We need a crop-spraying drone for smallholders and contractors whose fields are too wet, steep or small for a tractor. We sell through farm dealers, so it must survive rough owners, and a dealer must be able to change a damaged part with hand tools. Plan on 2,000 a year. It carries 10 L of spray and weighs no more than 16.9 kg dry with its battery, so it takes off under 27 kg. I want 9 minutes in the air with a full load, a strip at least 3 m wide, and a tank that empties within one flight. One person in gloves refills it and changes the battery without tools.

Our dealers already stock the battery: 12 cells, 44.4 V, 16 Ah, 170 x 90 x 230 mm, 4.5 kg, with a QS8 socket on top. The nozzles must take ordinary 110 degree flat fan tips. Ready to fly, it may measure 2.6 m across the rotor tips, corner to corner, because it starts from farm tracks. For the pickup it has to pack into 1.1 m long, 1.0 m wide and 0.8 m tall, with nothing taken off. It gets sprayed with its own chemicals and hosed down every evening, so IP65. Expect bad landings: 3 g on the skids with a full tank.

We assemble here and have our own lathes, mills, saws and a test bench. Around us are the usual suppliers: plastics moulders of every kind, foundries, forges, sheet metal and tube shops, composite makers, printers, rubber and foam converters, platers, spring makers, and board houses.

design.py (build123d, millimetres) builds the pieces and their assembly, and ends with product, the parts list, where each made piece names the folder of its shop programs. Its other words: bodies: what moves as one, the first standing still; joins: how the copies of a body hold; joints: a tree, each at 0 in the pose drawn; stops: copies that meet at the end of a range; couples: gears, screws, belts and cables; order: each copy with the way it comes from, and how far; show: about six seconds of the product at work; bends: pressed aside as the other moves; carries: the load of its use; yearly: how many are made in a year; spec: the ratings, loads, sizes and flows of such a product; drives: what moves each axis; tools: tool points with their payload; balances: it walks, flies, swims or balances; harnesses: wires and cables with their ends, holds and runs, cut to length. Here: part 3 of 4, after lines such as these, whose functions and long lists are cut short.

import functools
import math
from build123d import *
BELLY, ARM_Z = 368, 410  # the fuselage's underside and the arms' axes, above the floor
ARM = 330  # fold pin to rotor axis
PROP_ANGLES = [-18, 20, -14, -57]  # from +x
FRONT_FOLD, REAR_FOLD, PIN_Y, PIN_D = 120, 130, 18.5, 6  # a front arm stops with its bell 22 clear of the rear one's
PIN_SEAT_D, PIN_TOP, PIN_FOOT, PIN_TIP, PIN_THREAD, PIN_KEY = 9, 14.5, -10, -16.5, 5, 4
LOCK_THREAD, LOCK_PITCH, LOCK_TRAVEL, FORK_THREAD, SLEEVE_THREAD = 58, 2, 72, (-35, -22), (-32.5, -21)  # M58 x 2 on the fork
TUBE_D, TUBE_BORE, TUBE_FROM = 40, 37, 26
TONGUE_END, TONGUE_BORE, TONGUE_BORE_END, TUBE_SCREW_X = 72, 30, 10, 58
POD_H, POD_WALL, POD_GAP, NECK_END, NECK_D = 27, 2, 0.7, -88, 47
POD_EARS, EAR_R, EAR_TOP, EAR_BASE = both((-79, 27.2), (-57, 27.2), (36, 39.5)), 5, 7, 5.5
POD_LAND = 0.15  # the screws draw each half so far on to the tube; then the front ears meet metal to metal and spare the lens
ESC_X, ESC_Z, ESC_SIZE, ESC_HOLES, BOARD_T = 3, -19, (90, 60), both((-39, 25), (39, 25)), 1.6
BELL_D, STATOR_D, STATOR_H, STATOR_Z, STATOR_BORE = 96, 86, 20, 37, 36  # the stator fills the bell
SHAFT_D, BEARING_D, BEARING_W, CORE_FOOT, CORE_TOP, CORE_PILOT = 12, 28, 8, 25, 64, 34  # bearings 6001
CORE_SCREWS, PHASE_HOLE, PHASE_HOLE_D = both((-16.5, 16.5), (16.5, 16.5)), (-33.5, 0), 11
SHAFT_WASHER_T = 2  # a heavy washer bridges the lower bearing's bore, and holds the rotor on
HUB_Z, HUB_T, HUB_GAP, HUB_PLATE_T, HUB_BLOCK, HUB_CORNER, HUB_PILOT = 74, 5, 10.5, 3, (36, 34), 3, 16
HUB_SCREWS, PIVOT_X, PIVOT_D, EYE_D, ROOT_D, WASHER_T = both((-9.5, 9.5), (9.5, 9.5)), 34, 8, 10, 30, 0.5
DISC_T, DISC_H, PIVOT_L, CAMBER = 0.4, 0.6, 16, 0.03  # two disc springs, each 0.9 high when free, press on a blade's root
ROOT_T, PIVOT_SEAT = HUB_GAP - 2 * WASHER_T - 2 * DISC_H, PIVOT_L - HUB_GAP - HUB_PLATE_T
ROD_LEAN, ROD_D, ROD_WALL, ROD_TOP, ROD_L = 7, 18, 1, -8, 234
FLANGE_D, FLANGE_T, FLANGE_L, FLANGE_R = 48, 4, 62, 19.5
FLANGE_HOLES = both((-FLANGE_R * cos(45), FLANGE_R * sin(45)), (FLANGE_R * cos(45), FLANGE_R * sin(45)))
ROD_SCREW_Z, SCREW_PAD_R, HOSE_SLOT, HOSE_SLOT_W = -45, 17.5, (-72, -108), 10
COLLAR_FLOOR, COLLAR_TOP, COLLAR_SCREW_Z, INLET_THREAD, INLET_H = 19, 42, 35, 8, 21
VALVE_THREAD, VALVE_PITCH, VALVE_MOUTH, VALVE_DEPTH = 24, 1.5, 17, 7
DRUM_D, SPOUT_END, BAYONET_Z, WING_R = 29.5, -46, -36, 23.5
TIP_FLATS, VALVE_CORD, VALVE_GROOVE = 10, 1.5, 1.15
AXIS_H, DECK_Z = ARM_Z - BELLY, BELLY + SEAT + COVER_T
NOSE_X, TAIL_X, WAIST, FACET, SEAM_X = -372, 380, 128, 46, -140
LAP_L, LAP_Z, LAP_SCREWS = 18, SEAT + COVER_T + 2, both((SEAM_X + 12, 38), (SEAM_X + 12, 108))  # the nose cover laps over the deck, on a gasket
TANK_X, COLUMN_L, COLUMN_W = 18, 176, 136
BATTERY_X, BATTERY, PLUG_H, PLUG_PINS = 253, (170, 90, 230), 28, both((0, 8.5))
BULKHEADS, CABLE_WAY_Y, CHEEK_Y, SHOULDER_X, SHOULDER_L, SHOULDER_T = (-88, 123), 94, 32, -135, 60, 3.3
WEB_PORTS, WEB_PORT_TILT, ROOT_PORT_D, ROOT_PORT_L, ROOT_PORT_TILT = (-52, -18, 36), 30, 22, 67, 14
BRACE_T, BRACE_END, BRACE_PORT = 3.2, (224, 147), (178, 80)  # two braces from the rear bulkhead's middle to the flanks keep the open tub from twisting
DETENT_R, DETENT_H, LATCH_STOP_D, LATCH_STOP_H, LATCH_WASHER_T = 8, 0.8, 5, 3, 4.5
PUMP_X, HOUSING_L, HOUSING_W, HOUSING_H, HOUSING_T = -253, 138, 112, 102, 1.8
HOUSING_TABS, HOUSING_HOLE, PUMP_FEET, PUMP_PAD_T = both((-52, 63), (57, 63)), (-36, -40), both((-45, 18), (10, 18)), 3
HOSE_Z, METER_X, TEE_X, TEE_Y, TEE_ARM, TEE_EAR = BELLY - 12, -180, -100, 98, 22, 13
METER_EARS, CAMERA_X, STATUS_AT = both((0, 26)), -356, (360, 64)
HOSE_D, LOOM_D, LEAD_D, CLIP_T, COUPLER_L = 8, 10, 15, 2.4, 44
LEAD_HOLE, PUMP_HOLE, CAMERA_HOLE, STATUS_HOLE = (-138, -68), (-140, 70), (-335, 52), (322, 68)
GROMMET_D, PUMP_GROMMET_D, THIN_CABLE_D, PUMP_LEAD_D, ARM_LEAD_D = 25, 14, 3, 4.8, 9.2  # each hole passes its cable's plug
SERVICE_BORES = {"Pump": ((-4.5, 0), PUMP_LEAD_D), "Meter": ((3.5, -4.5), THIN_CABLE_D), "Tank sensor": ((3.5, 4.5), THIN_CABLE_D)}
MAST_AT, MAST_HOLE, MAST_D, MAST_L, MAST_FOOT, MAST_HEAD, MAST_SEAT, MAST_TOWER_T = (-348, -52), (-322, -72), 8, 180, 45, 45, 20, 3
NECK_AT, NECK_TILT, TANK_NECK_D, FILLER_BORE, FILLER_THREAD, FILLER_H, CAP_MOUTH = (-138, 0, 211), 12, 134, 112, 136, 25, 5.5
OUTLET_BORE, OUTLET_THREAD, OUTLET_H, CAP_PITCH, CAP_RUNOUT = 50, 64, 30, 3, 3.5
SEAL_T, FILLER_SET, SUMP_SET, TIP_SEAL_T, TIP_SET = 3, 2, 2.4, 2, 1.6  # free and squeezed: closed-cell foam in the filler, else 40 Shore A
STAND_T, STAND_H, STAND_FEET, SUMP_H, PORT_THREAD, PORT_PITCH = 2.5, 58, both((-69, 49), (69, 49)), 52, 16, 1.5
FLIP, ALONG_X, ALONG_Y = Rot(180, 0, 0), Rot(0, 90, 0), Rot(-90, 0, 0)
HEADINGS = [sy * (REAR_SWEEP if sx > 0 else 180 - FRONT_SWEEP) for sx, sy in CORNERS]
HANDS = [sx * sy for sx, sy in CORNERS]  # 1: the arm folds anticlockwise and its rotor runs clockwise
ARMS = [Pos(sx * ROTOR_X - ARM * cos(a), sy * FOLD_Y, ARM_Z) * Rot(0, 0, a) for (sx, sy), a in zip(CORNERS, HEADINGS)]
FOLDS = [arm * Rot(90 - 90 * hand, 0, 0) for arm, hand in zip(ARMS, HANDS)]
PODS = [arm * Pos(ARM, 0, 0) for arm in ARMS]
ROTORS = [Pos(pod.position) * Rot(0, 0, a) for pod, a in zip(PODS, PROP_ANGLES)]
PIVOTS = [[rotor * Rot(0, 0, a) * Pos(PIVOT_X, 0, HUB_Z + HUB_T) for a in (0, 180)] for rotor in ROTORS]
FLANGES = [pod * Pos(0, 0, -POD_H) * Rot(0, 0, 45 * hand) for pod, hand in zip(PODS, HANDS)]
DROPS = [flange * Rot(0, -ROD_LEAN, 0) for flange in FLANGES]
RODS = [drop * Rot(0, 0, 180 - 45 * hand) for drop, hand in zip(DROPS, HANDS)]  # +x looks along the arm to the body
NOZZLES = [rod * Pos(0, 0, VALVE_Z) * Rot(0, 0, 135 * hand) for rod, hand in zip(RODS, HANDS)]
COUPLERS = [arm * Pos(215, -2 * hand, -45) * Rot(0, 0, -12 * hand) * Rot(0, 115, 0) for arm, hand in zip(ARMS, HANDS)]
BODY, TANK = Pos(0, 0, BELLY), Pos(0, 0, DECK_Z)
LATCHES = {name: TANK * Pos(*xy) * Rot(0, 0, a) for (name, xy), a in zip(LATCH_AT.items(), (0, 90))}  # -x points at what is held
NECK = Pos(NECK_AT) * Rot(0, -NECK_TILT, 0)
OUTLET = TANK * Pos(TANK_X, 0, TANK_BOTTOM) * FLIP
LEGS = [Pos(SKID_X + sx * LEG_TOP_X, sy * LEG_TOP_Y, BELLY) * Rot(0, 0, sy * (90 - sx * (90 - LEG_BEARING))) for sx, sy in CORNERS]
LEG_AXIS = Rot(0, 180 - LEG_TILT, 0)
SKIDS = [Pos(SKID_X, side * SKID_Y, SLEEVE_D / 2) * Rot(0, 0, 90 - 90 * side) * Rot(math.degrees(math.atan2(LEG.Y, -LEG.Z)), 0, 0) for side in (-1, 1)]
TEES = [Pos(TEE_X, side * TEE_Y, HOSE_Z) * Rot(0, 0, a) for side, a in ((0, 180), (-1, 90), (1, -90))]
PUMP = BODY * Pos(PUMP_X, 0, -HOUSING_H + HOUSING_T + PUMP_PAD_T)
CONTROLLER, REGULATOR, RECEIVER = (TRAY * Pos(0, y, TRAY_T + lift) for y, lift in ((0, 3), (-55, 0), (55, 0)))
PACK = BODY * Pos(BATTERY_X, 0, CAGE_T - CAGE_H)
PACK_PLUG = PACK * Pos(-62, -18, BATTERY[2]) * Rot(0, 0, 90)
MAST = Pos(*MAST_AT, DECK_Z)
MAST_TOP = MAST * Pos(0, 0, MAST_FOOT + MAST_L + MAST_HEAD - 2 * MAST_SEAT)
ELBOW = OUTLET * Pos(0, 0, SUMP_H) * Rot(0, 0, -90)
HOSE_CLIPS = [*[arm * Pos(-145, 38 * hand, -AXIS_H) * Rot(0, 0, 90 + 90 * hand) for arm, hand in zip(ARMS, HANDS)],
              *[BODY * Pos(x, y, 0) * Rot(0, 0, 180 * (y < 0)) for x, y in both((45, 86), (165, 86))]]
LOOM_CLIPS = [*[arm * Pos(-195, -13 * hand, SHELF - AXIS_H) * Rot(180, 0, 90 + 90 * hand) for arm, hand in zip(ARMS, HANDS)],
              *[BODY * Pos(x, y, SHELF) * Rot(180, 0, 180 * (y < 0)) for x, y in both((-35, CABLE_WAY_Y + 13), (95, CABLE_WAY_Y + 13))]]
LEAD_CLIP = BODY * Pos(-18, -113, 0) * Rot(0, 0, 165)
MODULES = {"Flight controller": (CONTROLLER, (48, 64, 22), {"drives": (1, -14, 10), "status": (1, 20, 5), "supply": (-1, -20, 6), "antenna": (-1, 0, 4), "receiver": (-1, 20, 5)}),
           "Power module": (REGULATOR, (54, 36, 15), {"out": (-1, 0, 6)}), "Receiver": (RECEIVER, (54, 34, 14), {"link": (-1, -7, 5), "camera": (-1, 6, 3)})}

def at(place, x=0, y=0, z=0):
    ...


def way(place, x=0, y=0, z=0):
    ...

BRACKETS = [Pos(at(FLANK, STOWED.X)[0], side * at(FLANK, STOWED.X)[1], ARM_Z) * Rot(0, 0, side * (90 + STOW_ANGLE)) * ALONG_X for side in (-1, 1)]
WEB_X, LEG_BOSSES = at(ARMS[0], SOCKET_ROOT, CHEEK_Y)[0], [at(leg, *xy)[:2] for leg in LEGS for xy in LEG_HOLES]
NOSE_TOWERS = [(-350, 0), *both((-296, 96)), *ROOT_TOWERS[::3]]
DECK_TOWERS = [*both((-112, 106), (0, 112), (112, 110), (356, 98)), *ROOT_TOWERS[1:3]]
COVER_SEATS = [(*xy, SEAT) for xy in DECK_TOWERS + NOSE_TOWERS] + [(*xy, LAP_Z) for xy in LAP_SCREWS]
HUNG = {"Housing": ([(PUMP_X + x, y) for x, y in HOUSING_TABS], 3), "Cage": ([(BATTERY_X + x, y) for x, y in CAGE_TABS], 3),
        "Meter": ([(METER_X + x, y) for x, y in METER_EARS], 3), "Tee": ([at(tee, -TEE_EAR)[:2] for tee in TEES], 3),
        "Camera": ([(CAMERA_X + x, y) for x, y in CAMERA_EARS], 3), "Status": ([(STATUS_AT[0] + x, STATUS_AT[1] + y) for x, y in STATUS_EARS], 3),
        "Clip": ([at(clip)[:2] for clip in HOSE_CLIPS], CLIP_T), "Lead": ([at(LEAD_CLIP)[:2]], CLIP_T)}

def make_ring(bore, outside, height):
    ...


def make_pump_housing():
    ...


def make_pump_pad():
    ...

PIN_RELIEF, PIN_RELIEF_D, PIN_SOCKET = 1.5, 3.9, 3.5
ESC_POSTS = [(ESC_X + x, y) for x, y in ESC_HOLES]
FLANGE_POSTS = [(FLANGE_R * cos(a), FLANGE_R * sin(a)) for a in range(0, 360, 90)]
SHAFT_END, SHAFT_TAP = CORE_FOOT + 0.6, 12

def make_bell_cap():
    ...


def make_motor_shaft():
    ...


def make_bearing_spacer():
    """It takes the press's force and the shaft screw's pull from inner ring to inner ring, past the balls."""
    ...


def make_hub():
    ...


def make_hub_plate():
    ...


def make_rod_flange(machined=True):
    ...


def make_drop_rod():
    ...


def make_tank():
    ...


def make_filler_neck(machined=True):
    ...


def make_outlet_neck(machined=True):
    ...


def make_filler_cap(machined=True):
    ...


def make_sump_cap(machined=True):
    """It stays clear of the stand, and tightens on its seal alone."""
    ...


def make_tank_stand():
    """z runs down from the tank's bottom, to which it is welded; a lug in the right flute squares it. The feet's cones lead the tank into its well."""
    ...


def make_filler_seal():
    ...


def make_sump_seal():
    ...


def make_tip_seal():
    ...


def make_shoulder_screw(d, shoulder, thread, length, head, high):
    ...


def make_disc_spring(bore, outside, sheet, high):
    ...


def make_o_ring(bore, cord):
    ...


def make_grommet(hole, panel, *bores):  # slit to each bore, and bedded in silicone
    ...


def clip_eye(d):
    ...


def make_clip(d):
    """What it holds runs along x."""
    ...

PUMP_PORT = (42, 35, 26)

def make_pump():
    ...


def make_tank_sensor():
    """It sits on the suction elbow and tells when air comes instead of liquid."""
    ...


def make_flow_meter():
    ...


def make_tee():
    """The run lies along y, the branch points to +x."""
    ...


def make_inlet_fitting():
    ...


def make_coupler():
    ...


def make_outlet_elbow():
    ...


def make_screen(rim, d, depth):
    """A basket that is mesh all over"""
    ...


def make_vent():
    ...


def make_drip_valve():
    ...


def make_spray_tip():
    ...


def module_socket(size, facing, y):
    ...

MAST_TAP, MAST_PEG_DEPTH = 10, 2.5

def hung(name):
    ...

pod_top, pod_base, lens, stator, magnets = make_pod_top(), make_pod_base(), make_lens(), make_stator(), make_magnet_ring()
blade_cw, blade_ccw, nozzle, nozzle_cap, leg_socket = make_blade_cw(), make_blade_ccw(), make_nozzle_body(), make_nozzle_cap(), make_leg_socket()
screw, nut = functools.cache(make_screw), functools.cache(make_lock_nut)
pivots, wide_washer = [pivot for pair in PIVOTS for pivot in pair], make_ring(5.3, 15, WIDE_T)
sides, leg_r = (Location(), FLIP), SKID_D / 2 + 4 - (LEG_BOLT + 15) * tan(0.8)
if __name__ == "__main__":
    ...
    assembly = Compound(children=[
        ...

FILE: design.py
        *[pod * Pos(0, 0, z) * make_ring(17.6, BEARING_D, BEARING_W) for pod in PODS for z in (CORE_FOOT, CORE_TOP - BEARING_W)],  # Bearing outer ring
        *[rotor * Pos(0, 0, z) * make_ring(SHAFT_D, 17.1, BEARING_W) for rotor in ROTORS for z in (CORE_FOOT, CORE_TOP - BEARING_W)],  # Bearing inner ring
        *[rotor * magnets for rotor in ROTORS],  # Magnet ring
        *[rotor * make_bell_cap() for rotor in ROTORS],  # Bell cap
        *[rotor * make_motor_shaft() for rotor in ROTORS],  # Motor shaft
        *[rotor * Pos(0, 0, CORE_TOP) * make_ring(SHAFT_D + 0.1, 16, 1) for rotor in ROTORS],  # Shim
        *[rotor * Pos(0, 0, CORE_FOOT + BEARING_W) * make_bearing_spacer() for rotor in ROTORS],  # Bearing spacer
        *[rotor * Pos(0, 0, CORE_FOOT - SHAFT_WASHER_T) * make_ring(5.3, 15, SHAFT_WASHER_T) for rotor in ROTORS],  # Shaft washer
        *[rotor * Pos(0, 0, CORE_FOOT - SHAFT_WASHER_T) * FLIP * screw("ISO7380", 5, 10) for rotor in ROTORS],  # Shaft screw
        *[rotor * Pos(0, 0, HUB_Z) * make_hub() for rotor in ROTORS],  # Hub
        *[rotor * Pos(0, 0, HUB_Z + HUB_T + HUB_GAP) * make_hub_plate() for rotor in ROTORS],  # Hub plate
        *[rotor * Pos(x, y, HUB_Z + HUB_T + HUB_GAP + HUB_PLATE_T) * screw("ISO4762", 4, 25) for rotor in ROTORS for x, y in HUB_SCREWS],  # Hub screw
        *[pivot * Pos(0, 0, -PIVOT_SEAT) * make_shoulder_screw(PIVOT_D - 0.03, PIVOT_L, 6, 11, 13, 5.5) for pivot in pivots],  # Pivot bolt
        *[pivot * Pos(0, 0, -HUB_T) * FLIP * nut(6) for pivot in pivots],  # Pivot nut
        *[pivot * Pos(0, 0, HUB_GAP - DISC_H) * side * make_disc_spring(PIVOT_D + 0.2, 16, DISC_T, DISC_H) for pivot in pivots for side in sides],  # Disc spring
        *[pivot * make_ring(8.4, 16, WASHER_T) for pivot in pivots],  # Blade washer
        *[pivot * Pos(0, 0, WASHER_T + ROOT_T / 2 - 4) * make_ring(PIVOT_D + 0.03, EYE_D, 8) for pivot in pivots],  # Blade bush
        *[pivot * Pos(0, 0, WASHER_T + ROOT_T) * make_ring(8.4, 16, WASHER_T) for pivot in pivots],  # Thrust washer
        *[pivot * Pos(0, 0, WASHER_T + ROOT_T / 2) * blade_cw for pivot in PIVOTS[0] + PIVOTS[2]],  # Blade CW
        *[pivot * Pos(0, 0, WASHER_T + ROOT_T / 2) * blade_ccw for pivot in PIVOTS[1] + PIVOTS[3]],  # Blade CCW
        *[drop * make_rod_flange() for drop in DROPS],  # Rod flange
        *[flange * Pos(x, y, -FLANGE_T) * FLIP * screw("ISO7380", 3, 10) for flange in FLANGES for x, y in FLANGE_HOLES],  # Flange screw
        *[rod * make_drop_rod() for rod in RODS],  # Drop rod
        *[drop * Pos(-ROD_D / 2 - 3, 0, ROD_SCREW_Z) * ALONG_X * FLIP * screw("ISO7380", 3, 30) for drop in DROPS],  # Rod screw
        *[drop * Pos(ROD_D / 2 + 3, 0, ROD_SCREW_Z) * ALONG_X * nut(3) for drop in DROPS],  # Rod nut
        *[place * nozzle for place in NOZZLES],  # Nozzle body
        *[place * Pos(0, 0, COLLAR_FLOOR) * make_inlet_fitting() for place in NOZZLES],  # Inlet fitting
        *[place * Rot(0, 0, a) * Pos(SCREW_PAD_R, 0, COLLAR_SCREW_Z) * ALONG_X * screw("ISO7380", 3, 10) for place in NOZZLES for a in (0, 180)],  # Collar screw
        *[place * Pos(VALVE_MOUTH, 0, 0) * ALONG_X * make_drip_valve() for place in NOZZLES],  # Drip valve
        *[place * Pos(VALVE_MOUTH + VALVE_GROOVE / 2, 0, 0) * ALONG_X * make_o_ring(VALVE_THREAD, VALVE_CORD) for place in NOZZLES],  # Valve ring
        *[place * Pos(0, 0, SPOUT_END - TIP_SET) * make_tip_seal() for place in NOZZLES],  # Tip seal
        *[place * Pos(0, 0, SPOUT_END - TIP_SET) * make_spray_tip() for place in NOZZLES],  # Spray tip
        *[place * nozzle_cap for place in NOZZLES],  # Nozzle cap
        *[place * make_coupler() for place in COUPLERS],  # Coupler
        BODY * Pos(PUMP_X, 0, 0) * make_pump_housing(),  # Pump housing-1
        *[place * screw("TAPPING", 3.5, 13) for place in hung("Housing")],  # Housing screw
        PUMP * Pos(0, 0, -PUMP_PAD_T) * make_pump_pad(),  # Pump pad-1
        PUMP * Pos(*HOUSING_HOLE, -PUMP_PAD_T - HOUSING_T) * FLIP * make_grommet(PUMP_GROMMET_D, HOUSING_T, ((0, 0), PUMP_LEAD_D)),  # Pump grommet-1
        PUMP * make_pump(),  # Pump-1
        PUMP * Pos(PUMP_PORT) * make_tank_sensor(),  # Tank sensor-1
        *[BODY * Pos(PUMP_X + x, y, -HOUSING_H) * FLIP * screw("ISO7380", 4, 12) for x, y in PUMP_FEET],  # Pump screw
        BODY * Pos(METER_X, 0, 0) * make_flow_meter(),  # Flow meter-1
        *[place * screw("TAPPING", 3.5, 13) for place in hung("Meter")],  # Meter screw
        *[place * make_tee() for place in TEES],  # Tee
        *[place * screw("TAPPING", 3.5, 13) for place in hung("Tee")],  # Tee screw
        LEAD_CLIP * make_clip(LEAD_D),  # Lead clip-1
        hung("Lead")[0] * screw("TAPPING", 3.5, 13),  # Lead screw-1
        *[place * make_clip(HOSE_D) for place in HOSE_CLIPS],  # Hose clip
        *[place * make_clip(LOOM_D) for place in LOOM_CLIPS],  # Loom clip
        *[place * Pos(0, 0, -CLIP_T) * FLIP * screw("TAPPING", 2.9, 9.5) for place in LOOM_CLIPS],  # Loom screw
        *[place * screw("TAPPING", 3.5, 13) for place in hung("Clip")],  # Clip screw
        TANK * make_tank(),  # Tank-1
        TANK * NECK * make_filler_neck(),  # Filler neck-1
        TANK * NECK * Pos(0, 0, 3) * make_screen(120, 106.6, 50),  # Filler screen-1
        TANK * NECK * Pos(0, 0, FILLER_H + FILLER_SET - SEAL_T) * make_filler_seal(),  # Filler seal-1
        TANK * NECK * make_filler_cap(),  # Filler cap-1
        TANK * NECK * Pos(0, 0, FILLER_H + FILLER_SET + 3) * make_vent(),  # Vent-1
        OUTLET * make_outlet_neck(),  # Outlet neck-1
        OUTLET * Pos(0, 0, OUTLET_H + SUMP_SET - SEAL_T - 1) * make_screen(55, 48.4, 55),  # Outlet filter-1

        OUTLET * make_tank_stand(),  # Tank stand-1
        OUTLET * Pos(0, 0, OUTLET_H + SUMP_SET - SEAL_T) * make_sump_seal(),  # Sump seal-1
        OUTLET * make_sump_cap(),  # Sump cap-1
        ELBOW * make_outlet_elbow(),  # Outlet elbow-1
    ])


# ---- The product
SIDES = ["front left", "rear left", "rear right", "front right"]
NYLON, ALUMINIUM, BLACK, ANODISED = "PA6-GF30", "aluminium 6061-T6", "#1e1e20 plastic", "black anodised"
# Blades are paired by mass to 0.1 g, each bell is balanced with putty on a stand, the stators' windings are potted in resin, and all foam is closed-cell EPDM
MADE = {NYLON: ["Fuselage", "Root cap", "Battery cage", "Battery latch", "Pump housing", "Clip bracket", "Leg socket", "Lock sleeve", "Blade CW", "Blade CCW", "Rod flange", "Nozzle body"],
        "ASA": ["Nose cover", "Deck"], "PC": ["Lens"], "acetal (POM)": ["Nozzle cap"], "HDPE": ["Tank", "Filler neck", "Outlet neck", "Tank stand"],
        "PP": ["Filler cap", "Sump cap"], "aluminium A380": ["Pod top", "Pod base"], "aluminium 5052-H32": ["Tray"],
        ALUMINIUM: ["Skid", "Fork", "Tongue", "Front tongue", "Motor core", "Bearing spacer", "Bell cap", "Hub", "Hub plate", "Drop rod", "Mast foot", "Mast head"],
        "stainless steel 303": ["Motor shaft"], "stainless steel 420": ["Fold pin"],
        "foam": ["Skid sleeve", "Cable bung", "Damping pad", "Cover gasket", "Seam gasket", "Tank gasket", "Battery gasket", "Pod gasket", "Filler seal"],
        "rubber EPDM": ["Pump pad", "Sump seal", "Tip seal"], "FR4": ["Distribution board", "Speed controller", "Lamp board"]}
FINISH = {ALUMINIUM: ANODISED, "aluminium 5052-H32": ANODISED, "aluminium A380": "black paint", "stainless steel 303": "stainless steel", "stainless steel 420": "stainless steel",
          "HDPE": "#eceae4 plastic", "PC": "#14e69a plastic", "acetal (POM)": "#1c9a52 plastic", "foam": "black foam", "rubber EPDM": "black rubber", "FR4": "green plastic"}
# Screws without a lock nut go into metal with thread locker, which also seals them; the bearings are 6001-2RS C3
STANDARD = {"INSERT M3x6": ["Insert"], "ISO7380 M3x8": ["Cover screw", "Controller screw"], "ISO7380 M3x10": ["Flange screw", "Collar screw"],
            "TAPPING 3.5x13": [f"{name} screw" for name in HUNG], "TAPPING 2.9x9.5": ["Board screw", "Tray screw", "Loom screw"],
            "ISO7380 M3x30": ["Rod screw"], "ISO10511 M3": ["Rod nut"],
            "TAPPING 2.2x6.5": ["Lamp screw"], "ISO7380 M5x14": ["Mast screw"], "ISO7380 M5x10": ["Shaft screw"], "ISO7380 M4x12": ["Bracket screw", "Socket screw", "Pump screw"],
            "ISO7380 M4x10": ["Arm clip screw", "Core screw"], "ISO7380 M3x5": ["Tube screw"], "ISO4762 M4x12": ["Clamp screw"],
            "ISO4762 M4x25": ["Hub screw"], "ISO4762 M4x35": ["Leg bolt"], "ISO4762 M5x70": ["Root bolt"],
            "ISO10511 M4": ["Bracket nut", "Leg nut"], "ISO7040 M5": ["Root nut"], "ISO7040 M6": ["Pivot nut"],
            "BEARING 6001": ["Bearing outer ring", "Bearing inner ring"]}
MOTOR = "frameless brushless outrunner motor 8620, 100 KV, 36N40P, 44.4 V, 3000 W"
PLUG = "QS8 anti-spark plug, 2 poles, 110 A continuous, 300 A peak, for AWG6"


def thread(male, d, pitch, start, end):
    return {"male": male, "d": d, "pitch": pitch, "from": start, "to": end}


def tapped(d, pitch, spots, z0, z1):
    return [thread(False, d, pitch, (*xy, z0), (*xy, z1)) for xy in spots]


def axial(male, d, pitch, z0, z1):
    return [thread(male, d, pitch, (0, 0, z0), (0, 0, z1))]


def unit(name, material, grams, finish=BLACK, **more):
    return {"bought": name, "material": material, "grams": grams, "finish": finish, **more}


PIECES = {name: {"folder": name.lower().replace(" ", "_"), "material": material, "finish": FINISH.get(material, BLACK)} for material, names in MADE.items() for name in names}
PIECES |= {name: {"bought": standard, "finish": "brass" if standard.startswith("INSERT") else "stainless steel"} for standard, names in STANDARD.items() for name in names}
PIECES |= {
    "Arm tube": unit("roll-wrapped carbon tube 40 x 37, cut to length and drilled", "carbon fibre", 73),
    "Mast": unit("carbon tube 8 x 6 x 180", "carbon fibre", 6),
    "Stator": unit(MOTOR, "electrical steel", 360, "copper"),
    "Magnet ring": unit(MOTOR, "steel", 200, "black paint"),
    "Fold bush": unit("flanged plain bush 6 x 8 x 6, bronze", "bronze", 1.7, "bronze"),
    "Fold spring": unit("disc spring DIN 2093 A, 12.5 x 6.2 x 0.7, 660 N, stainless", "stainless spring steel 301", 0.5, "stainless steel"),
    "Root tube": unit("aluminium round spacer M5 x 58.8, plain, outside 8", "aluminium", 4.5, "aluminium"),
    "Blade bush": unit("plain bush 8 x 10 x 8, bronze", "bronze", 2, "bronze"),
    "Wave washer": unit("wave washer for a 28 mm bearing, 23 x 27.5 x 0.3, 2.6 high when free, 60 N", "stainless spring steel 301", 0.4, "stainless steel"),
    "Thrust washer": unit("shim washer 8.4 x 16 x 0.5, stainless", "stainless steel", 0.6, "stainless steel"),
    **{f"{name} insert": unit("heat-set insert M4 x 8, 6.3 over the knurl, for a 5.6 hole", "brass", 1.1, "brass") for name in ("Leg", "Latch")},
    "Tank latch": PIECES["Battery latch"],
    "Tank stand": PIECES["Tank stand"] | {"finish": BLACK},
    "Shim": unit("shim ring 12 x 16 x 1, stainless", "stainless steel", 0.7, "stainless steel"),
    "Shaft washer": unit("heavy washer DIN 7349 M5, 5.3 x 15 x 2, A2", "stainless steel", 2.4, "stainless steel"),
    **{f"{name} washer": unit("large washer ISO 7093 M5, 5.3 x 15 x 1, A2", "stainless steel", 1.2, "stainless steel") for name in ("Mast", "Root")},
    **{name: {"bought": size, "material": "rubber EPDM", "finish": "black rubber"} for name, size in (("Drag ring", "ORING 54x2"), ("Stop ring", "ORING 39x4"), ("Valve ring", "ORING 24x1.5"))},
    "Blade washer": unit("ptfe washer M8, 8.4 x 16 x 0.5", "PTFE", 0.2, "white plastic"),
    "Disc spring": unit("disc spring DIN 2093 C, 16 x 8.2 x 0.4, 154 N, stainless", "stainless spring steel 301", 0.5, "stainless steel"),
    "Pivot bolt": unit("shoulder screw 8 x 16, M6, ISO 7379, A2", "stainless steel", 13.5, "stainless steel"),
    "Latch washer": unit("rubber washer 5 x 10 x 4.5, EPDM", "rubber EPDM", 0.3, "black rubber"),
    "Latch screw": unit("shoulder screw 5 x 10, M4, A2", "stainless steel", 4.2, "stainless steel"),
    "Thermal pad": unit("insulating thermal gap pad 10 x 42 x 1.5, 6 W/mK", "silicone", 2, "grey rubber"),
    **{f"{name} grommet": unit(f"split rubber grommet for a 25 mm hole, {bores}, 2.5 mm panel", "rubber", 3.5, "black rubber")
       for name, bores in (("Large", "bore 14.4"), ("Root", "bore 9.2"), ("Service", "bores 4.8, 3 and 3"))},
    "Small grommet": unit("split rubber grommet for a 12 mm hole, bore 3, 2.5 mm panel", "rubber", 1, "black rubber"),
    "Cover grommet": unit("split rubber grommet for a 12 mm hole, bore 3, 2 mm panel", "rubber", 1, "black rubber"),
    "Pump grommet": unit("split rubber grommet for a 14 mm hole, bore 4.8, 2 mm panel", "rubber", 1, "black rubber"),
    "Phase bush": unit("silicone sealing grommet for an 11 mm hole, three bores 3.6", "silicone", 0.7, "black rubber"),
    "Hose clip": unit("nylon hose clip 8 mm, 10 wide", "PA6", 0.8, flexible=True),
    "Lead clip": unit("nylon cable clip 15 mm, 10 wide", "PA6", 1.2, flexible=True),
    "Loom clip": unit("nylon cable clip 10 mm, 10 wide", "PA6", 0.9, flexible=True),
    "Arm clip": unit("rubber snap-in tube clip 40 mm, M4 insert", "rubber", 9, "black rubber"),
    "Battery": unit("lithium-polymer battery pack 12S 44.4 V 16 Ah 15 C, with BMS protection, 250 A fuse, thermistor, switch and QS8 socket", "ABS", 4500, "#8c8c8e plastic"),
    "Battery plug": unit(PLUG, "PA6", 10),
    "Plug contact": unit(PLUG, "brass", 10, "brass"),
    "Flight controller": unit("agricultural flight controller with IMU and barometer, cased, 5 V 3 W", "aluminium", 87),
    "Power module": unit("power module, DC-DC regulator 18 to 60 V in, 5 V 3 A out, cased", "aluminium", 41),
    "Receiver": unit("2.4 GHz radio receiver with video link, cased, 5 V 1.5 W", "ABS", 25),
    "Antenna": unit("GNSS antenna with compass, CAN, 5 V 0.5 W, IP67", "ASA", 70, "#8a7f74 plastic"),
    "Camera": unit("FPV camera 5 V 1 W, IP67", "ABS", 40),
    "Status lamp": unit("RGB status lamp, potted, 5 V 0.5 W", "PC", 10),
    "Pump": unit("brushless diaphragm pump with controller, 44 V 60 W, 5 L/min, 3.5 bar, IP67, push-in elbows 12 and 8", "PA6", 390),
    "Flow meter": unit("turbine flow meter 0.3 to 6 L/min, Hall sensor 5 V, push-in 8 mm, 10 bar", "acetal", 45),
    "Tank sensor": unit("capacitive empty-tank sensor for pipes, potted, 5 V 0.03 W", "ABS", 8),
    "Tee": unit("push-in tee fitting 8 mm with mounting ear, 10 bar", "acetal", 12),
    "Inlet fitting": unit("push-in fitting M8x1 with O-ring, 8 mm tube, round body with hexagon socket, 10 bar", "stainless steel", 10, "stainless steel"),
    "Coupler": unit("push-in hose coupler 8 mm, 10 bar", "acetal", 7),
    "Outlet elbow": unit("push-in elbow fitting M16x1.5, 12 mm tube, swivelling, with O-ring, shuts when the tube is pulled, 10 bar", "acetal", 20),
    "Filler screen": unit("filler strainer basket, stainless mesh", "stainless steel", 25, "stainless steel"),
    "Outlet filter": unit("suction filter basket, 50 mesh, stainless", "stainless steel", 6, "stainless steel"),
    "Vent": unit("push-in breather vent 12 mm, EPDM", "rubber EPDM", 2, "black rubber"),
    "Drip valve": unit("anti-drip diaphragm check valve cartridge M24x1.5, opens at 0.7 bar", "acetal", 16),
    "Spray tip": unit("flat fan spray tip 110-015, 10 across its flats", "acetal", 2, "#1c9a52 plastic")}
THREADS = {
    "Lock sleeve": axial(False, LOCK_THREAD, LOCK_PITCH, *SLEEVE_THREAD), "Fold pin": axial(True, PIN_THREAD, 0.8, PIN_TIP, PIN_FOOT - PIN_RELIEF),
    "Fork": [thread(True, LOCK_THREAD, LOCK_PITCH, *[(x, 0, 0) for x in FORK_THREAD]), *tapped(PIN_THREAD, 0.8, [(0, PIN_Y)], PIN_FOOT, PIN_TIP - 4)],
    **{name: [t for s in (-1, 1) for t in tapped(3, 0.5, [(TUBE_SCREW_X, 0)], s * TUBE_BORE / 2, s * TONGUE_BORE / 2)] for name in ("Tongue", "Front tongue")},
    **{f"{name} insert": axial(False, 4, 0.7, 0, -8) for name in ("Leg", "Latch")},
    "Pod top": tapped(4, 0.7, POD_EARS[:-2], POD_GAP, EAR_TOP) + tapped(4, 0.7, POD_EARS[-2:], POD_LAND, EAR_TOP),
    "Pod base": tapped(3, 0.5, ESC_POSTS + FLANGE_POSTS, -ESC_Z, POD_H),
    "Motor core": tapped(4, 0.7, CORE_SCREWS, POD_H, POD_H + 6), "Bell cap": tapped(4, 0.7, HUB_SCREWS, HUB_Z, CORE_TOP + 1),
    "Motor shaft": axial(False, 5, 0.8, SHAFT_END, SHAFT_END + SHAFT_TAP), "Mast foot": axial(False, 5, 0.8, 0, MAST_TAP),
    "Nozzle body": [thread(False, VALVE_THREAD, VALVE_PITCH, (VALVE_MOUTH, 0, 0), (VALVE_MOUTH - VALVE_DEPTH, 0, 0)), *axial(False, INLET_THREAD, 1, COLLAR_FLOOR, COLLAR_FLOOR - 7.5),
                    *[thread(False, 3, 0.5, (s * SCREW_PAD_R, 0, COLLAR_SCREW_Z), (s * ROD_D / 2, 0, COLLAR_SCREW_Z)) for s in (-1, 1)]],
    "Inlet fitting": axial(True, INLET_THREAD, 1, 0, -6), "Drip valve": axial(True, VALVE_THREAD, VALVE_PITCH, 0, -6),
    "Filler neck": axial(True, FILLER_THREAD, CAP_PITCH, 2, FILLER_H - 8), "Filler cap": axial(False, FILLER_THREAD, CAP_PITCH, CAP_MOUTH, FILLER_H - CAP_RUNOUT),
    "Outlet neck": axial(True, OUTLET_THREAD, CAP_PITCH, 2, OUTLET_H - 8), "Outlet elbow": axial(True, PORT_THREAD, PORT_PITCH, 0, -8),
    "Sump cap": axial(False, OUTLET_THREAD, CAP_PITCH, CAP_MOUTH, OUTLET_H - CAP_RUNOUT) + axial(False, PORT_THREAD, PORT_PITCH, SUMP_H, SUMP_H - 9),
    "Pivot bolt": axial(True, 6, 1, 0, -11), "Latch screw": axial(True, 4, 0.7, 0, -8), "Arm clip": axial(False, 4, 0.7, 0, 8), "Pump": tapped(4, 0.7, PUMP_FEET, 0, 8.5)}
for piece, threads in THREADS.items():
    PIECES[piece]["threads"] = threads


def copies(name, count, arm=0):
    """The names of a piece's copies, or of those that one arm has."""
    return [f"{name}-{arm * count + i + 1}" for i in range(count)]


def ones(names, arm=0):
    return [f"{name}-{arm + 1}" for name in names.split(", ")]


def put(names, direction, travel=40, **more):
    return {"put": [names] if isinstance(names, str) else names, "from": direction, "travel": travel, **more}


def group(name, first, *steps):
    return {"group": name, "steps": [{"put": [first]}, *steps]}


UP, DOWN = (0, 0, 1), (0, 0, -1)
UNLOCKED = 360 * LOCK_TRAVEL / LOCK_PITCH
PARKED = [(heading + 90 - angle) % 360 for heading, angle in zip(HEADINGS, PROP_ANGLES)]  # each hub across its arm
BLADES_BACK = [{f"{name} pivot 1": 88, f"{name} pivot 2": -88} for name in SIDES]
HUB_STOP = (HUB_BLOCK[0] / 2 - HUB_CORNER - PIVOT_X, HUB_BLOCK[1] / 2 - HUB_CORNER)
BLADE_SWING = round(math.degrees(math.atan2(HUB_STOP[1], HUB_STOP[0]) - math.asin((ROOT_D / 2 + HUB_CORNER) / math.hypot(*HUB_STOP))), 1)
NECK_UP, COVER_SCREWS = way(NECK, z=1), copies("Cover screw", len(COVER_SEATS))
LAP_INSERTS, LEG_INSERTS = copies("Insert", len(COVER_SEATS))[-len(LAP_SCREWS):], copies("Leg insert", len(LEG_BOSSES))
INSERTS, TONGUES = copies("Insert", len(DECK_TOWERS + NOSE_TOWERS)) + copies("Latch insert", 2), ["Front tongue-1", "Tongue-1", "Tongue-2", "Front tongue-2"]
PLUG_PARTS = ["Battery plug-1", *copies("Plug contact", 2)]
GROMMETS, GASKETS = ones("Large grommet, Service grommet") + copies("Small grommet", 2), ones("Cover gasket, Tank gasket, Battery gasket")

# The battery's plug and the tank's hose are pulled before these lift out
BODIES = {"frame": ["Fuselage-1"], "battery latch": ["Battery latch-1"], "tank latch": ["Tank latch-1"], "battery": ["Battery-1", *PLUG_PARTS], "cap": ones("Filler cap, Filler seal, Vent"),
          "tank": ones("Tank, Filler neck, Filler screen, Outlet neck, Outlet filter, Tank stand, Sump seal, Sump cap, Outlet elbow")}
# A latch rides up out of its detent, against its rubber washer, as it is turned
JOINTS = [*[{"name": f"{name.lower()} latch", "type": "turn-slide", "on": "frame", "moves": f"{name.lower()} latch", "at": at(place), "axis": UP,
             "range": {"slide": [0, DETENT_H], "turn": [-90, 0]}, "after": {f"{name.lower()} latch.slide": DETENT_H}, "holds_by": [f"Latch washer-{n}", f"{name} latch-1"]}
            for n, (name, place) in enumerate(LATCHES.items(), 1)],
          {"name": "battery lift", "type": "slide", "on": "frame", "moves": "battery", "at": at(PACK), "axis": UP, "range": [0, 240], "comes_out": True,
           "after": {"battery latch.turn": -90}, "holds_by": "hand"},
          {"name": "tank lift", "type": "slide", "on": "frame", "moves": "tank", "at": at(TANK, TANK_X), "axis": UP, "range": [0, 350], "comes_out": True,
           "after": {"tank latch.turn": -90}, "holds_by": "hand"},
          {"name": "filler cap", "type": "screw", "on": "tank", "moves": "cap", "at": at(TANK * NECK), "axis": NECK_UP, "pitch": CAP_PITCH, "range": [0, 2160], "comes_out": True}]
# Inserts are set with heat, the plug's contacts are sprung, the necks are spin-welded, the stand is hot-plate welded, and the mast's foot is bedded in sealant
JOINS = [*[[name, "Fuselage-1", "press"] for name in INSERTS + LEG_INSERTS], *[[name, "Fuselage-1", "snap"] for name in GROMMETS], ["Cover grommet-1", "Nose cover-1", "snap"],
         ["Pump grommet-1", "Pump housing-1", "snap"], ["Tank sensor-1", "Pump-1", "glue"], *[[name, "Fuselage-1", "glue"] for name in GASKETS],
         ["Damping pad-1", "Tray-1", "glue"], ["Flight controller-1", "Damping pad-1", "glue"], ["Power module-1", "Tray-1", "glue"],
         ["Receiver-1", "Tray-1", "glue"], ["Mast foot-1", "Nose cover-1", "glue"], ["Mast-1", "Mast foot-1", "glue"],
         ["Mast head-1", "Mast-1", "glue"], ["Antenna-1", "Mast head-1", "glue"],
         *[[contact, "Battery-1", "press"] for contact in PLUG_PARTS[1:]],
         *[[name, "Deck-1", "press"] for name in LAP_INSERTS], ["Seam gasket-1", "Deck-1", "glue"],
         ["Filler neck-1", "Tank-1", "weld"], ["Tank stand-1", "Tank-1", "weld"], ["Outlet neck-1", "Tank-1", "weld"], ["Filler screen-1", "Filler neck-1", "rests"],
         ["Vent-1", "Filler cap-1", "snap"], ["Filler seal-1", "Filler cap-1", "press"],
         *[[f"Skid sleeve-{i + 1}", f"Skid-{i // 2 + 1}", "press"] for i in range(4)]]
STOPS = [{"joint": "battery lift", "at": 0, "between": ["Battery-1", "Battery cage-1"]}, {"joint": "tank lift", "at": 0, "between": ["Tank-1", "Deck-1"]},
         *[{"joint": f"{name.lower()} latch.turn", "at": angle, "between": [f"{name} latch-1", "Deck-1"]} for name in LATCHES for angle in (-90, 0)]]
DRIVES, COUPLES = [], []
ORDER = [{"put": ["Fuselage-1"]}, put(INSERTS, UP, 15), put(LEG_INSERTS, DOWN, 15)]

for side, skid in enumerate(SKIDS):
    legs = (2 * side, 2 * side + 1)
    ORDER += [group(f"skid {side + 1}", f"Skid-{side + 1}", {"put": copies("Skid sleeve", 2, side), "along": f"Skid-{side + 1}"},
                    *[put(f"{name}-{k + 1}", way(LEGS[k] * LEG_AXIS, *axis), 65) for k in legs for name, axis in (("Leg socket", DOWN), ("Leg bolt", (0, 1)), ("Leg nut", (0, -1)))]),
              put(f"@skid {side + 1}", DOWN), put(copies("Socket screw", 8, side), DOWN, 16)]
for side, bracket in enumerate(BRACKETS):
    out, back = way(bracket, z=1), way(bracket, z=-1)
    ORDER += [group(f"stowage {side + 1}", f"Clip bracket-{side + 1}", put(f"Arm clip-{side + 1}", out), put(f"Arm clip screw-{side + 1}", back, 110)),
              put(f"@stowage {side + 1}", out), put(copies("Bracket screw", 4, side), out, 20), put(copies("Bracket nut", 4, side), back, 12)]
# The battery's lead is soldered into the loose board on the bench. The meter and the tees are pushed on to their three short hoses before they are screwed down
ORDER += [put("Battery cage-1", DOWN), put(copies("Cage screw", 4), DOWN, 20), put("Distribution board-1", UP, 80), put(copies("Board screw", 4), UP, 80),
          put(copies("Loom clip", len(LOOM_CLIPS)), UP, 80), put(copies("Loom screw", len(LOOM_CLIPS)), UP, 80),
          put("Tray-1", UP, 80), put(copies("Tray screw", 4), UP, 80), put(ones("Damping pad, Power module, Receiver"), UP, 80), put("Flight controller-1", UP, 80),
          put(ones("Camera, Status lamp, Flow meter, Lead clip") + copies("Tee", 3) + copies("Hose clip", len(HOSE_CLIPS)), DOWN, 20),
          *[put(copies(f"{name} screw", len(HUNG[name][0])), DOWN, 20) for name in ("Camera", "Status", "Meter", "Tee", "Clip", "Lead")],
          group("pump", "Pump housing-1", put("Pump pad-1", UP, 110), put("Pump-1", UP, 110), put("Tank sensor-1", UP, 80),
                put(copies("Pump screw", 4), DOWN, 15)),
          put("@pump", DOWN), put(copies("Housing screw", 4), DOWN, 20), put("Pump grommet-1", DOWN, 10), put(GROMMETS, UP, 90)]

PROPELLERS = []
for k, (name, arm, fold, pod, hand) in enumerate(zip(SIDES, ARMS, FOLDS, PODS, HANDS)):
    n, out, back, down_rod = k + 1, way(arm, 1), way(arm, -1), way(DROPS[k], z=-1)
    bushes, outer, inner, tube_screws, gaskets, bolts, nuts = (copies(piece, 2, k) for piece in (
        "Fold bush", "Bearing outer ring", "Bearing inner ring", "Tube screw", "Pod gasket", "Pivot bolt", "Pivot nut"))
    blades, discs = copies("Blade CW" if hand > 0 else "Blade CCW", 2, k // 2), copies("Disc spring", 4, k)
    tongue, springs, pads, eyes, stowed = TONGUES[k], copies("Fold spring", 2, k), copies("Thermal pad", 2, k), copies("Blade bush", 2, k), FRONT_FOLD if "front" in name else REAR_FOLD
    washers = copies("Blade washer", 2, k) + copies("Thrust washer", 2, k)
    BODIES[f"{name} arm"] = (ones("Arm tube, Stop ring, Cable bung, Pod top, Pod base, Wave washer, Speed controller, Lens, Lamp board, Motor core, Phase bush, Stator, Rod flange, Drop rod, "
                                  "Rod screw, Rod nut, Nozzle body, Inlet fitting, Valve ring, Drip valve, Tip seal, Spray tip, Nozzle cap, Coupler", k)
                             + [tongue] + bushes + outer + tube_screws + pads + copies("Collar screw", 2, k)
                             + gaskets + copies("Clamp screw", 6, k) + copies("Lamp screw", 2, k) + [c for piece in ("Controller", "Core", "Flange") for c in copies(f"{piece} screw", 4, k)])
    BODIES[f"{name} sleeve"] = [f"Lock sleeve-{n}"]
    BODIES[f"{name} bell"] = (ones("Bell cap, Magnet ring, Motor shaft, Shim, Bearing spacer, Shaft washer, Shaft screw, Hub, Hub plate", k)
                              + inner + bolts + nuts + discs + washers + copies("Hub screw", 4, k))
    # The sleeve holds the open arm; it leaves its thread after five turns and slides the rest of its way
    # Folded, a rear arm snaps into its clip; a front arm lies outside it, and the hinge's disc springs keep it at its stop
    JOINTS += [{"name": f"{name} fold", "type": "hinge", "on": "frame", "moves": f"{name} arm", "at": at(fold, 0, PIN_Y), "axis": (0, 0, hand), "range": [0, stowed],
                "after": {f"{name} lock.turn": UNLOCKED, f"{name} rotor": PARKED[k], **BLADES_BACK[k]}, "holds_by": [springs[0], bushes[0]]},
               {"name": f"{name} lock", "type": "turn-slide", "on": f"{name} arm", "moves": f"{name} sleeve", "at": at(arm), "axis": out,
                "range": {"slide": [0, LOCK_TRAVEL], "turn": [0, UNLOCKED]}},
               {"name": f"{name} rotor", "type": "hinge", "on": f"{name} arm", "moves": f"{name} bell", "at": at(pod, z=STATOR_Z), "axis": UP}]
    STOPS += [{"joint": f"{name} fold", "at": angle, "between": [tongue, f"Fork-{n}"]} for angle in (0, stowed)]
    STOPS += [{"joint": f"{name} lock.slide", "at": x, "between": [f"Lock sleeve-{n}", other]} for x, other in ((0, tongue), (LOCK_TRAVEL, f"Stop ring-{n}"))]
    COUPLES.append({"follows": f"{name} lock.slide", "drive": f"{name} lock.turn", "ratio": LOCK_PITCH / 360, "between": [f"Lock sleeve-{n}", f"Fork-{n}"]})
    DRIVES.append({"joint": f"{name} rotor", "by": [f"Stator-{n}", f"Magnet ring-{n}"], "rated": 2.5, "peak": 5.2, "speed": 4400 * 6})
    for i, blade_copy in enumerate(blades):
        BODIES[f"{name} blade {i + 1}"] = [blade_copy, eyes[i]]
        JOINS.append([eyes[i], blade_copy, "press"])
        JOINTS.append({"name": f"{name} pivot {i + 1}", "type": "hinge", "on": f"{name} bell", "moves": f"{name} blade {i + 1}", "at": at(PIVOTS[k][i], z=HUB_GAP / 2), "axis": UP,
                       "range": [-BLADE_SWING, BLADE_SWING], "holds_by": [washers[2 + i], blade_copy]})
        STOPS += [{"joint": f"{name} pivot {i + 1}", "at": angle, "between": [blade_copy, f"Hub-{n}"]} for angle in (-BLADE_SWING, BLADE_SWING)]
    # The nozzle's cap is a bayonet, the lens and the motor's core are bedded in silicone, and the bushes are sold oversize
    JOINS += [[*ones(pair, k), how] for pair, how in (
        ("Stop ring, Arm tube", "press"), ("Cable bung, Arm tube", "press"), ("Pod top, Arm tube", "clamp"), ("Pod base, Arm tube", "clamp"),
        ("Lens, Pod base", "glue"), ("Stator, Motor core", "glue"), ("Magnet ring, Bell cap", "press"), ("Motor shaft, Bell cap", "press"),
        ("Phase bush, Pod top", "press"), ("Nozzle cap, Nozzle body", "snap"))]
    JOINS += [[f"Arm tube-{n}", tongue, "glue"], [outer[1], f"Motor core-{n}", "glue"], [f"Root grommet-{n}", "Fuselage-1", "snap"], *[[sheet, f"Pod base-{n}", "glue"] for sheet in gaskets + pads]]
    JOINS += [[ring, seat, "press"] for rings, seat in ((bushes, tongue), (outer[:1], f"Motor core-{n}"), (inner, f"Motor shaft-{n}")) for ring in rings]
    ORDER += [
        put(f"Root grommet-{n}", out, 95), put(f"Fork-{n}", UP), put(f"Drag ring-{n}", out, 50), put(f"Root cap-{n}", UP), put(copies("Root tube", 2, k), UP, 65),
        put(copies("Root washer", 4, k)[::2], UP, 10), put(copies("Root washer", 4, k)[1::2], DOWN, 10), put(copies("Root bolt", 2, k), UP, 80), put(copies("Root nut", 2, k), DOWN, 20),
        group(f"arm {n}", tongue, put(bushes[0], way(fold, z=1), 25), put(bushes[1], way(fold, z=-1), 25), put(f"Arm tube-{n}", out, 60),
              put(tube_screws[0], UP, 15), put(tube_screws[1], DOWN, 15), *[put(spring, way(fold, z=1), 25) for spring in springs]),
        put(f"@arm {n}", out), put(f"Fold pin-{n}", way(fold, z=1), 50), put(f"Lock sleeve-{n}", out, ARM), put(f"Stop ring-{n}", out, 150), put(f"Cable bung-{n}", out),
        group(f"lamp {n}", f"Lens-{n}", put(f"Lamp board-{n}", back, 20), put(copies("Lamp screw", 2, k), back, 20)),
        group(f"pod {n}", f"Pod base-{n}", put(pads, UP), put(f"Speed controller-{n}", UP), put(copies("Controller screw", 4, k), UP), put(f"@lamp {n}", UP),
              put(gaskets, UP, 20)),
        group(f"bell {n}", f"Bell cap-{n}", put(f"Motor shaft-{n}", UP, 60), put(f"Magnet ring-{n}", DOWN), put(f"Shim-{n}", DOWN, 50)),
        group(f"motor {n}", f"Motor core-{n}", put([outer[0], inner[0]], DOWN, 20), put(ones("Bearing spacer, Wave washer", k), UP), put([outer[1], inner[1]], UP, 20),
              put(f"Phase bush-{n}", UP), put(f"Stator-{n}", UP), put(f"@bell {n}", UP, 50), put(f"Shaft washer-{n}", DOWN, 10), put(f"Shaft screw-{n}", DOWN, 15),
              put(f"Pod top-{n}", DOWN, 15), put(copies("Core screw", 4, k), DOWN)),
        put(f"@pod {n}", DOWN), put(f"@motor {n}", UP), put(copies("Clamp screw", 6, k), DOWN),
        put(f"Rod flange-{n}", DOWN), put(copies("Flange screw", 4, k), DOWN, 10),
        group(f"tip {n}", f"Nozzle cap-{n}", put(f"Spray tip-{n}", way(DROPS[k], z=1)), put(f"Tip seal-{n}", way(DROPS[k], z=1))),
        group(f"valve {n}", f"Drip valve-{n}", put(f"Valve ring-{n}", way(NOZZLES[k], -1), 15)),
        group(f"nozzle {n}", f"Nozzle body-{n}", put(f"@valve {n}", way(NOZZLES[k], 1), 20), put(f"Inlet fitting-{n}", way(DROPS[k], z=1)),
              put(f"@tip {n}", down_rod, 25, turn={"at": at(NOZZLES[k]), "axis": down_rod, "angle": 90}),
              put(f"Drop rod-{n}", way(DROPS[k], z=1)), *[put(copy, way(NOZZLES[k], s), 15) for copy, s in zip(copies("Collar screw", 2, k), (1, -1))]),
        put(f"@nozzle {n}", down_rod, 60), put(f"Rod screw-{n}", way(DROPS[k], -1)), put(f"Rod nut-{n}", way(DROPS[k], 1), 10),
        put(f"Coupler-{n}", DOWN, 20)]
    PROPELLERS += [
        *[group(f"blade {n}.{i}", blades[i - 1], put(eyes[i - 1], UP, 12)) for i in (1, 2)],
        group(f"propeller {n}", f"Hub-{n}", put(washers[:2], UP, 15), *[put(f"@blade {n}.{i}", UP, 20) for i in (1, 2)], put(washers[2:], UP, 10),
              put(discs[1::2], UP, 10), put(discs[::2], UP, 10), put(f"Hub plate-{n}", UP, 10), put(bolts, UP, 30), put(nuts, DOWN, 12)),
        put(f"@propeller {n}", UP, 20), put(copies("Hub screw", 4, k), UP)]

ORDER += [
    group("deck", "Deck-1", put(LAP_INSERTS, UP, 15), put("Seam gasket-1", UP, 10)),
    put(GASKETS, UP, 10), put("@deck", UP, 20), put(COVER_SCREWS[:len(DECK_TOWERS)], UP, 15),
    put("Battery-1", UP, 240), put("Battery latch-1", UP, 10), put("Latch washer-1", UP, 15), put("Latch screw-1", UP, 20),
    group("nose", "Nose cover-1", put("Mast foot-1", UP, 10), put("Mast-1", UP), put("Mast head-1", UP), put("Antenna-1", UP, 10)),
    put("@nose", UP, 20), put("Cover grommet-1", UP, 10), put(COVER_SCREWS[len(DECK_TOWERS):], UP, 15), put("Mast washer-1", DOWN, 85), put("Mast screw-1", DOWN, 100),
    group("cap", "Filler cap-1", put("Vent-1", NECK_UP, 15), put("Filler seal-1", way(NECK, z=-1))),
    group("sump", "Sump cap-1", put("Sump seal-1", UP), put("Outlet elbow-1", DOWN, 15)),
    group("tank", "Tank-1", put("Filler neck-1", NECK_UP, 10), put("Outlet neck-1", DOWN, 10), put("Outlet filter-1", DOWN, 65), put("Tank stand-1", DOWN),
          put("@sump", DOWN, 65), put("Filler screen-1", NECK_UP, 80), put("@cap", NECK_UP)),
    put("@tank", UP, 360), {"put": ["Tank latch-1"], "path": [(0, 0, 1), (0, 30, 0), (0, 0, 20)]}, put("Latch washer-2", UP, 15), put("Latch screw-2", UP, 20),
    put(PLUG_PARTS, UP), *PROPELLERS]

VOLTS, HOVER_AMPS, PUMP_AMPS = 44.4, 20, 1.4
CONTROLLER_NETS = [*[f"THROTTLE{n}" for n in range(1, 5)], "PUMP", "FLOW", "EMPTY", "VSENSE", "METER5V", "GND"]
# Rails. VBAT: the battery, 44.4 V, 83 A in hover and 215 A for seconds, behind the pack's fuse; its plug is the only isolator.
#   VARM1 to VARM4 (a 60 A fuse each), VPUMP (5 A fuse) and VAUX (2 A fuse) branch from it on the distribution board. +5V: the power module, 3 A. +12V: each speed controller's own converter, 1 A.
# Each rotor's motor: its speed controller (20 A in hover, 54 A at most) by three "Phase" leads, which is fed and commanded by "Arm". Each lens: +12V by "Lamp".
# Pump: its own controller, by "Pump". Flow meter and tank sensor: the flight controller, by their leads and "Controller".
# Antenna, receiver and status lamp: the flight controller. Camera: the receiver, which also carries telemetry and routes both ways.
FORE, HOSE, SUCTION = (-1, 0, 0), {"kind": "clear PU hose 8x6", "d": HOSE_D}, {"kind": "clear PU hose 12x9", "d": 12}


def end(copy, by, place, **more):
    """An end at a place whose z is the way out and whose y is the row of pins."""
    return {"on": copy, "by": by, "at": at(place), "out": way(place, z=1), "row": way(place, y=1), **more}


def port(unit_name, socket):
    place, size, sockets = MODULES[unit_name]
    return end(f"{unit_name}-1", f"JST GH {sockets[socket][2]}", place * module_socket(size, *sockets[socket][:2]), keyed="a label")


def pdb(number, **more):
    return {"board": "Distribution board-1", "ref": f"J{number}", **more}


def tie(copy, point, along):
    return {"tie": copy, "at": point, "along": along}


def clip(name, places, d, i):
    return {"by": f"{name} clip-{i + 1}", "at": at(places[i] * clip_eye(d)), "along": way(places[i], 1)}


def cable(name, after, a, b, route, nets, holds=None):
    """A thin jacketed cable, wired pin to pin."""
    cores = [[net, str(i), str(i), colour, 0.3] for i, (net, colour) in enumerate(zip(nets, ["red", *["white", "yellow", "green"][:len(nets) - 2], "black"]), 1)]
    return {"name": name, "after": after, "ends": {"a": a, "b": b}, "holds": holds or {}, "runs": [["a", *route, "b"]],
            "cables": [{"kind": f"{len(nets)}x0.08 screened cable", "d": 3, "from": "a", "to": "b", "cores": cores}]}


def hose(name, a, b, route, holds=None, kind=HOSE, **more):
    """It is cut 17 longer at each end than it lies free, for the push-in fitting's collet and seal."""
    return {"name": name, "ends": {"a": a, "b": b}, "holds": holds or {}, "runs": [["a", *route, "b"]], "cables": [{**kind, "from": "a", "to": "b"}], **more}


def fitting(copy, place, turn, reach):
    return end(copy, "fitting", place * Rot(0, 0, turn) * Pos(reach, 0, 0) * ALONG_X)


def service(name, z=BELLY):
    """On the axis of a cable's bore in the service grommet."""
    (x, y), _ = SERVICE_BORES[name]
    return (PUMP_HOLE[0] + x, PUMP_HOLE[1] + y, z)


def aerial(n, y, route, tip, along):
    """A coaxial lead from the receiver; its dipole is taped to the hull's wall, clear of metal."""
    point = tuple(Vector(tip) - Vector(along) * 32)
    return {"name": f"Aerial {n}", "after": "Flight controller-1", "holds": {"tape": {"by": "tape", "on": "Fuselage-1", "at": point, "along": along}},
            "ends": {"a": end("Receiver-1", "lead", RECEIVER * module_socket(MODULES["Receiver"][1], -1, y)), "b": {"by": "open", "at": tip, "out": tuple(-Vector(along))}},
            "runs": [["a", *route, "tape", 32, "b"]], "cables": [{"kind": "coax", "d": 1.4, "from": "a", "to": "b"}]}


METER = Pos(METER_X, 0, HOSE_Z)
HARNESSES = [
    {"name": "Battery lead", "after": "Distribution board-1",
     "ends": {"board": pdb(1), "plug": end("Battery-1", "QS8", PACK_PLUG * Pos(0, 0, PLUG_H), drawn="Battery plug-1", pitch=2 * PLUG_PINS[1][1],
                                           amps=110, mm2=14, fitted_in_place=True)},
     "holds": {"clip": clip("Lead", [LEAD_CLIP], LEAD_D, 0) | {"after": "Lead screw-1"}},
     "runs": [["board", 300, (-148, -22, 420), (-140, -54, 420), (*LEAD_HOLE, 385), (*LEAD_HOLE, 360), (-112, -84, 328), (-72, -112, 332), "clip",
               475, (25, -140, 372), (80, -138, 415), (140, -134, 462), (182, -100, 520), (191, -50, 535), "plug"]],
     "wires": [["VBAT", "plug.1", "board.1", "AWG6 silicone red", 83], ["GND", "plug.2", "board.2", "AWG6 silicone black", 83]]},
    {"name": "Controller", "after": "Flight controller-1", "ends": {"a": port("Flight controller", "drives"), "b": pdb(14)},
     "runs": [{"via": ["a", 125, (WEB_X, WEB_PORTS[1] - 4, ARM_Z - 4), (-195, -48, 408), (-165, -46, 410), "b"], "cover": "braid"}],
     "wires": [[net, f"a.{i}", f"b.{i}", "AWG28 " + {"GND": "black", "METER5V": "red"}.get(net, "white"), 0.05] for i, net in enumerate(CONTROLLER_NETS, 1)]},
    {"name": "Module supply", "after": "Flight controller-1", "ends": {"a": end("Power module-1", "lead", REGULATOR * module_socket(MODULES["Power module"][1], 1, 6)), "b": pdb(11)},
     "runs": [{"via": ["a", 115, (WEB_X, WEB_PORTS[0] + 4, ARM_Z + 2), (-202, -20, 430), "b"], "cover": "twisted"}],
     "wires": [["GND", "a.1", "b.1", "AWG20 silicone black", 0.2], ["VAUX", "a.2", "b.2", "AWG20 silicone red", 0.2]]},
    {"name": "Controller supply", "after": "Flight controller-1", "ends": {"a": port("Power module", "out"), "b": port("Flight controller", "supply")},
     "runs": [["a", 60, (-322, -38, 398), "b"]],
     "wires": [[net, f"a.{i}", f"b.{i}", f"AWG26 {colour}", 0.7] for i, (net, colour) in enumerate([("+5V", "red")] * 3 + [("GND", "black")] * 3, 1)]},
    {"name": "Receiver", "after": "Flight controller-1", "ends": {"a": port("Receiver", "link"), "b": port("Flight controller", "receiver")},
     "runs": [{"via": ["a", 50, (-318, 33, 398), "b"], "cover": "twisted"}],
     "wires": [[net, f"a.{i}", f"b.{i}", f"AWG26 {colour}", 0.5]
               for i, (net, colour) in enumerate((("+5V", "red"), ("SBUS", "white"), ("TX>RX", "yellow"), ("RX>TX", "green"), ("GND", "black")), 1)]},
    aerial(1, 13, [105, (-340, 62, 425), (-362, 44, 434)], (NOSE_X + 3.2, -4, 434), (0, -1, 0)),
    aerial(2, -14, [80, (-340, 36, 385)], (NOSE_X + 3.6, 30, 426), UP),
    cable("Camera", "Camera screw-1", end("Camera-1", "lead", BODY * Pos(CAMERA_X, 19, -30) * ALONG_Y), port("Receiver", "camera"),
          [118, (*CAMERA_HOLE, BELLY)], ["+5V", "VIDEO", "GND"]),

    cable("Status", "Status screw-1", end("Status lamp-1", "lead", BODY * Pos(STATUS_AT[0] - 6.5, STATUS_AT[1], -20) * ALONG_X * FLIP), port("Flight controller", "status"),
          [178, (*STATUS_HOLE, BELLY), (304, 62, 398), "tail", 230, (*BRACE_PORT, ARM_Z + 5), (BULKHEADS[1], 90, 422), (75, 95, 422), "rear", 51, "front", 258, (BULKHEADS[0], 88, 425), (-160, 80, 425), (WEB_X, WEB_PORTS[2], ARM_Z - 2)],
          ["+5V", "RED", "GREEN", "BLUE", "GND"],
          {name: {"by": "tape", "on": "Fuselage-1", "at": point, "along": FORE} for name, point in (("tail", (230, 50.4, 410)), ("rear", (25, 73.8, 422)), ("front", (-25, 73.8, 422)))}),
    cable("Meter", "Meter screw-1", end("Flow meter-1", "lead", METER * Rot(0, 0, 50) * Pos(19, 0, -8) * ALONG_X), pdb(13, keyed="a label"),
          [160, service("Meter"), (-143, 56, 412)], ["METER5V", "FLOW", "GND"]),
    cable("Tank sensor", "Housing screw-1", end("Tank sensor-1", "lead", PUMP * Pos(PUMP_PORT) * Pos(17, 0, 14) * ALONG_X), pdb(15, keyed="a label"),
          [180, service("Tank sensor"), (-137, 60, 414)], ["METER5V", "EMPTY", "GND"]),
    cable("Antenna", "Flight controller-1", end("Antenna-1", "lead", MAST_TOP * Pos(-26, 0, 0) * FLIP), port("Flight controller", "antenna"),
          [75, "upper", 95.5, "lower", 235, (*MAST_HOLE, DECK_Z), (-340, -30, 412)], ["+5V", "CAN_H", "CAN_L", "GND"],
          {name: tie("Mast-1", at(MAST, 0, -5.7, z), DOWN) | {"after": "@nose"} for name, z in (("upper", 165), ("lower", 70))}),
    {"name": "Pump", "after": "Housing screw-1", "ends": {"pump": end("Pump-1", "lead", PUMP * Pos(HOUSING_HOLE[0], -24, PUMP_PORT[2]) * Rot(90, 0, 90)), "power": pdb(10), "speed": pdb(12)},
     "holds": {"fork": {"at": service("Pump", 395), "along": UP},
               "grommet": {"by": "Pump grommet-1", "at": at(PUMP, *HOUSING_HOLE, -PUMP_PAD_T - HOUSING_T / 2), "along": DOWN}},
     "runs": [{"via": ["pump", 40, "grommet", 300, (-260, -40, 240), (-215, -35, 236), (-175, 0, 272), (-150, 58, 330), service("Pump"), "fork"], "cover": "sleeve"},
              ["fork", 85, (-150, 45, 430), "power"], ["fork", 60, (-154, 52, 412), "speed"]],
     "wires": [["GND", "pump.1", "power.1", "AWG20 silicone black", PUMP_AMPS], ["VPUMP", "pump.2", "power.2", "AWG20 silicone red", PUMP_AMPS],
               ["PUMP", "pump.3", "speed.1", "AWG26 white", 0.01], ["GND", "pump.4", "speed.2", "AWG26 black", 0.01]]},
    hose("Suction hose", fitting("Outlet elbow-1", ELBOW * Pos(0, 0, 21), 0, 30), fitting("Pump-1", PUMP * Pos(PUMP_PORT), 0, 20),
         [360, (0, 88, 140), (-55, 100, 215), (-120, 55, 285)], kind=SUCTION),
    hose("Pump hose", fitting("Pump-1", PUMP * Pos(PUMP_PORT[0], -PUMP_PORT[1], PUMP_PORT[2]), 180, 20), fitting("Flow meter-1", METER, 180, 32), [145, (-272, -24, 328)],
         after="Meter screw-1"),
    hose("Meter hose", fitting("Flow meter-1", METER, 0, 32), fitting("Tee-1", TEES[0], 0, TEE_ARM), [TEE_X - TEE_ARM - METER_X - 32], after="Tee-1"),
    *[hose(f"Cross hose {n}", fitting("Tee-1", TEES[0], turn, TEE_ARM), fitting(f"Tee-{n + 1}", TEES[n], 0, TEE_ARM), [TEE_Y - 2 * TEE_ARM], after="Tee-1")
      for n, turn in ((1, 90), (2, -90))]]
BULLET = {"by": "bullet", "mm2": 4}  # 4 mm gold bullet plugs, sold for AWG12; the supply's are angled
PHASE_RUNS = [("U", "blue", 80, (0, -17, 11), (-8, -8, 14), (-24, -5, 12)), ("V", "yellow", 77, (2, -3, 6), (-4, 3, 12), (-20, 2, 10)), ("W", "orange", 78, (-6, 22, 11), (-16, 22, 13), (-27, 9, 11))]
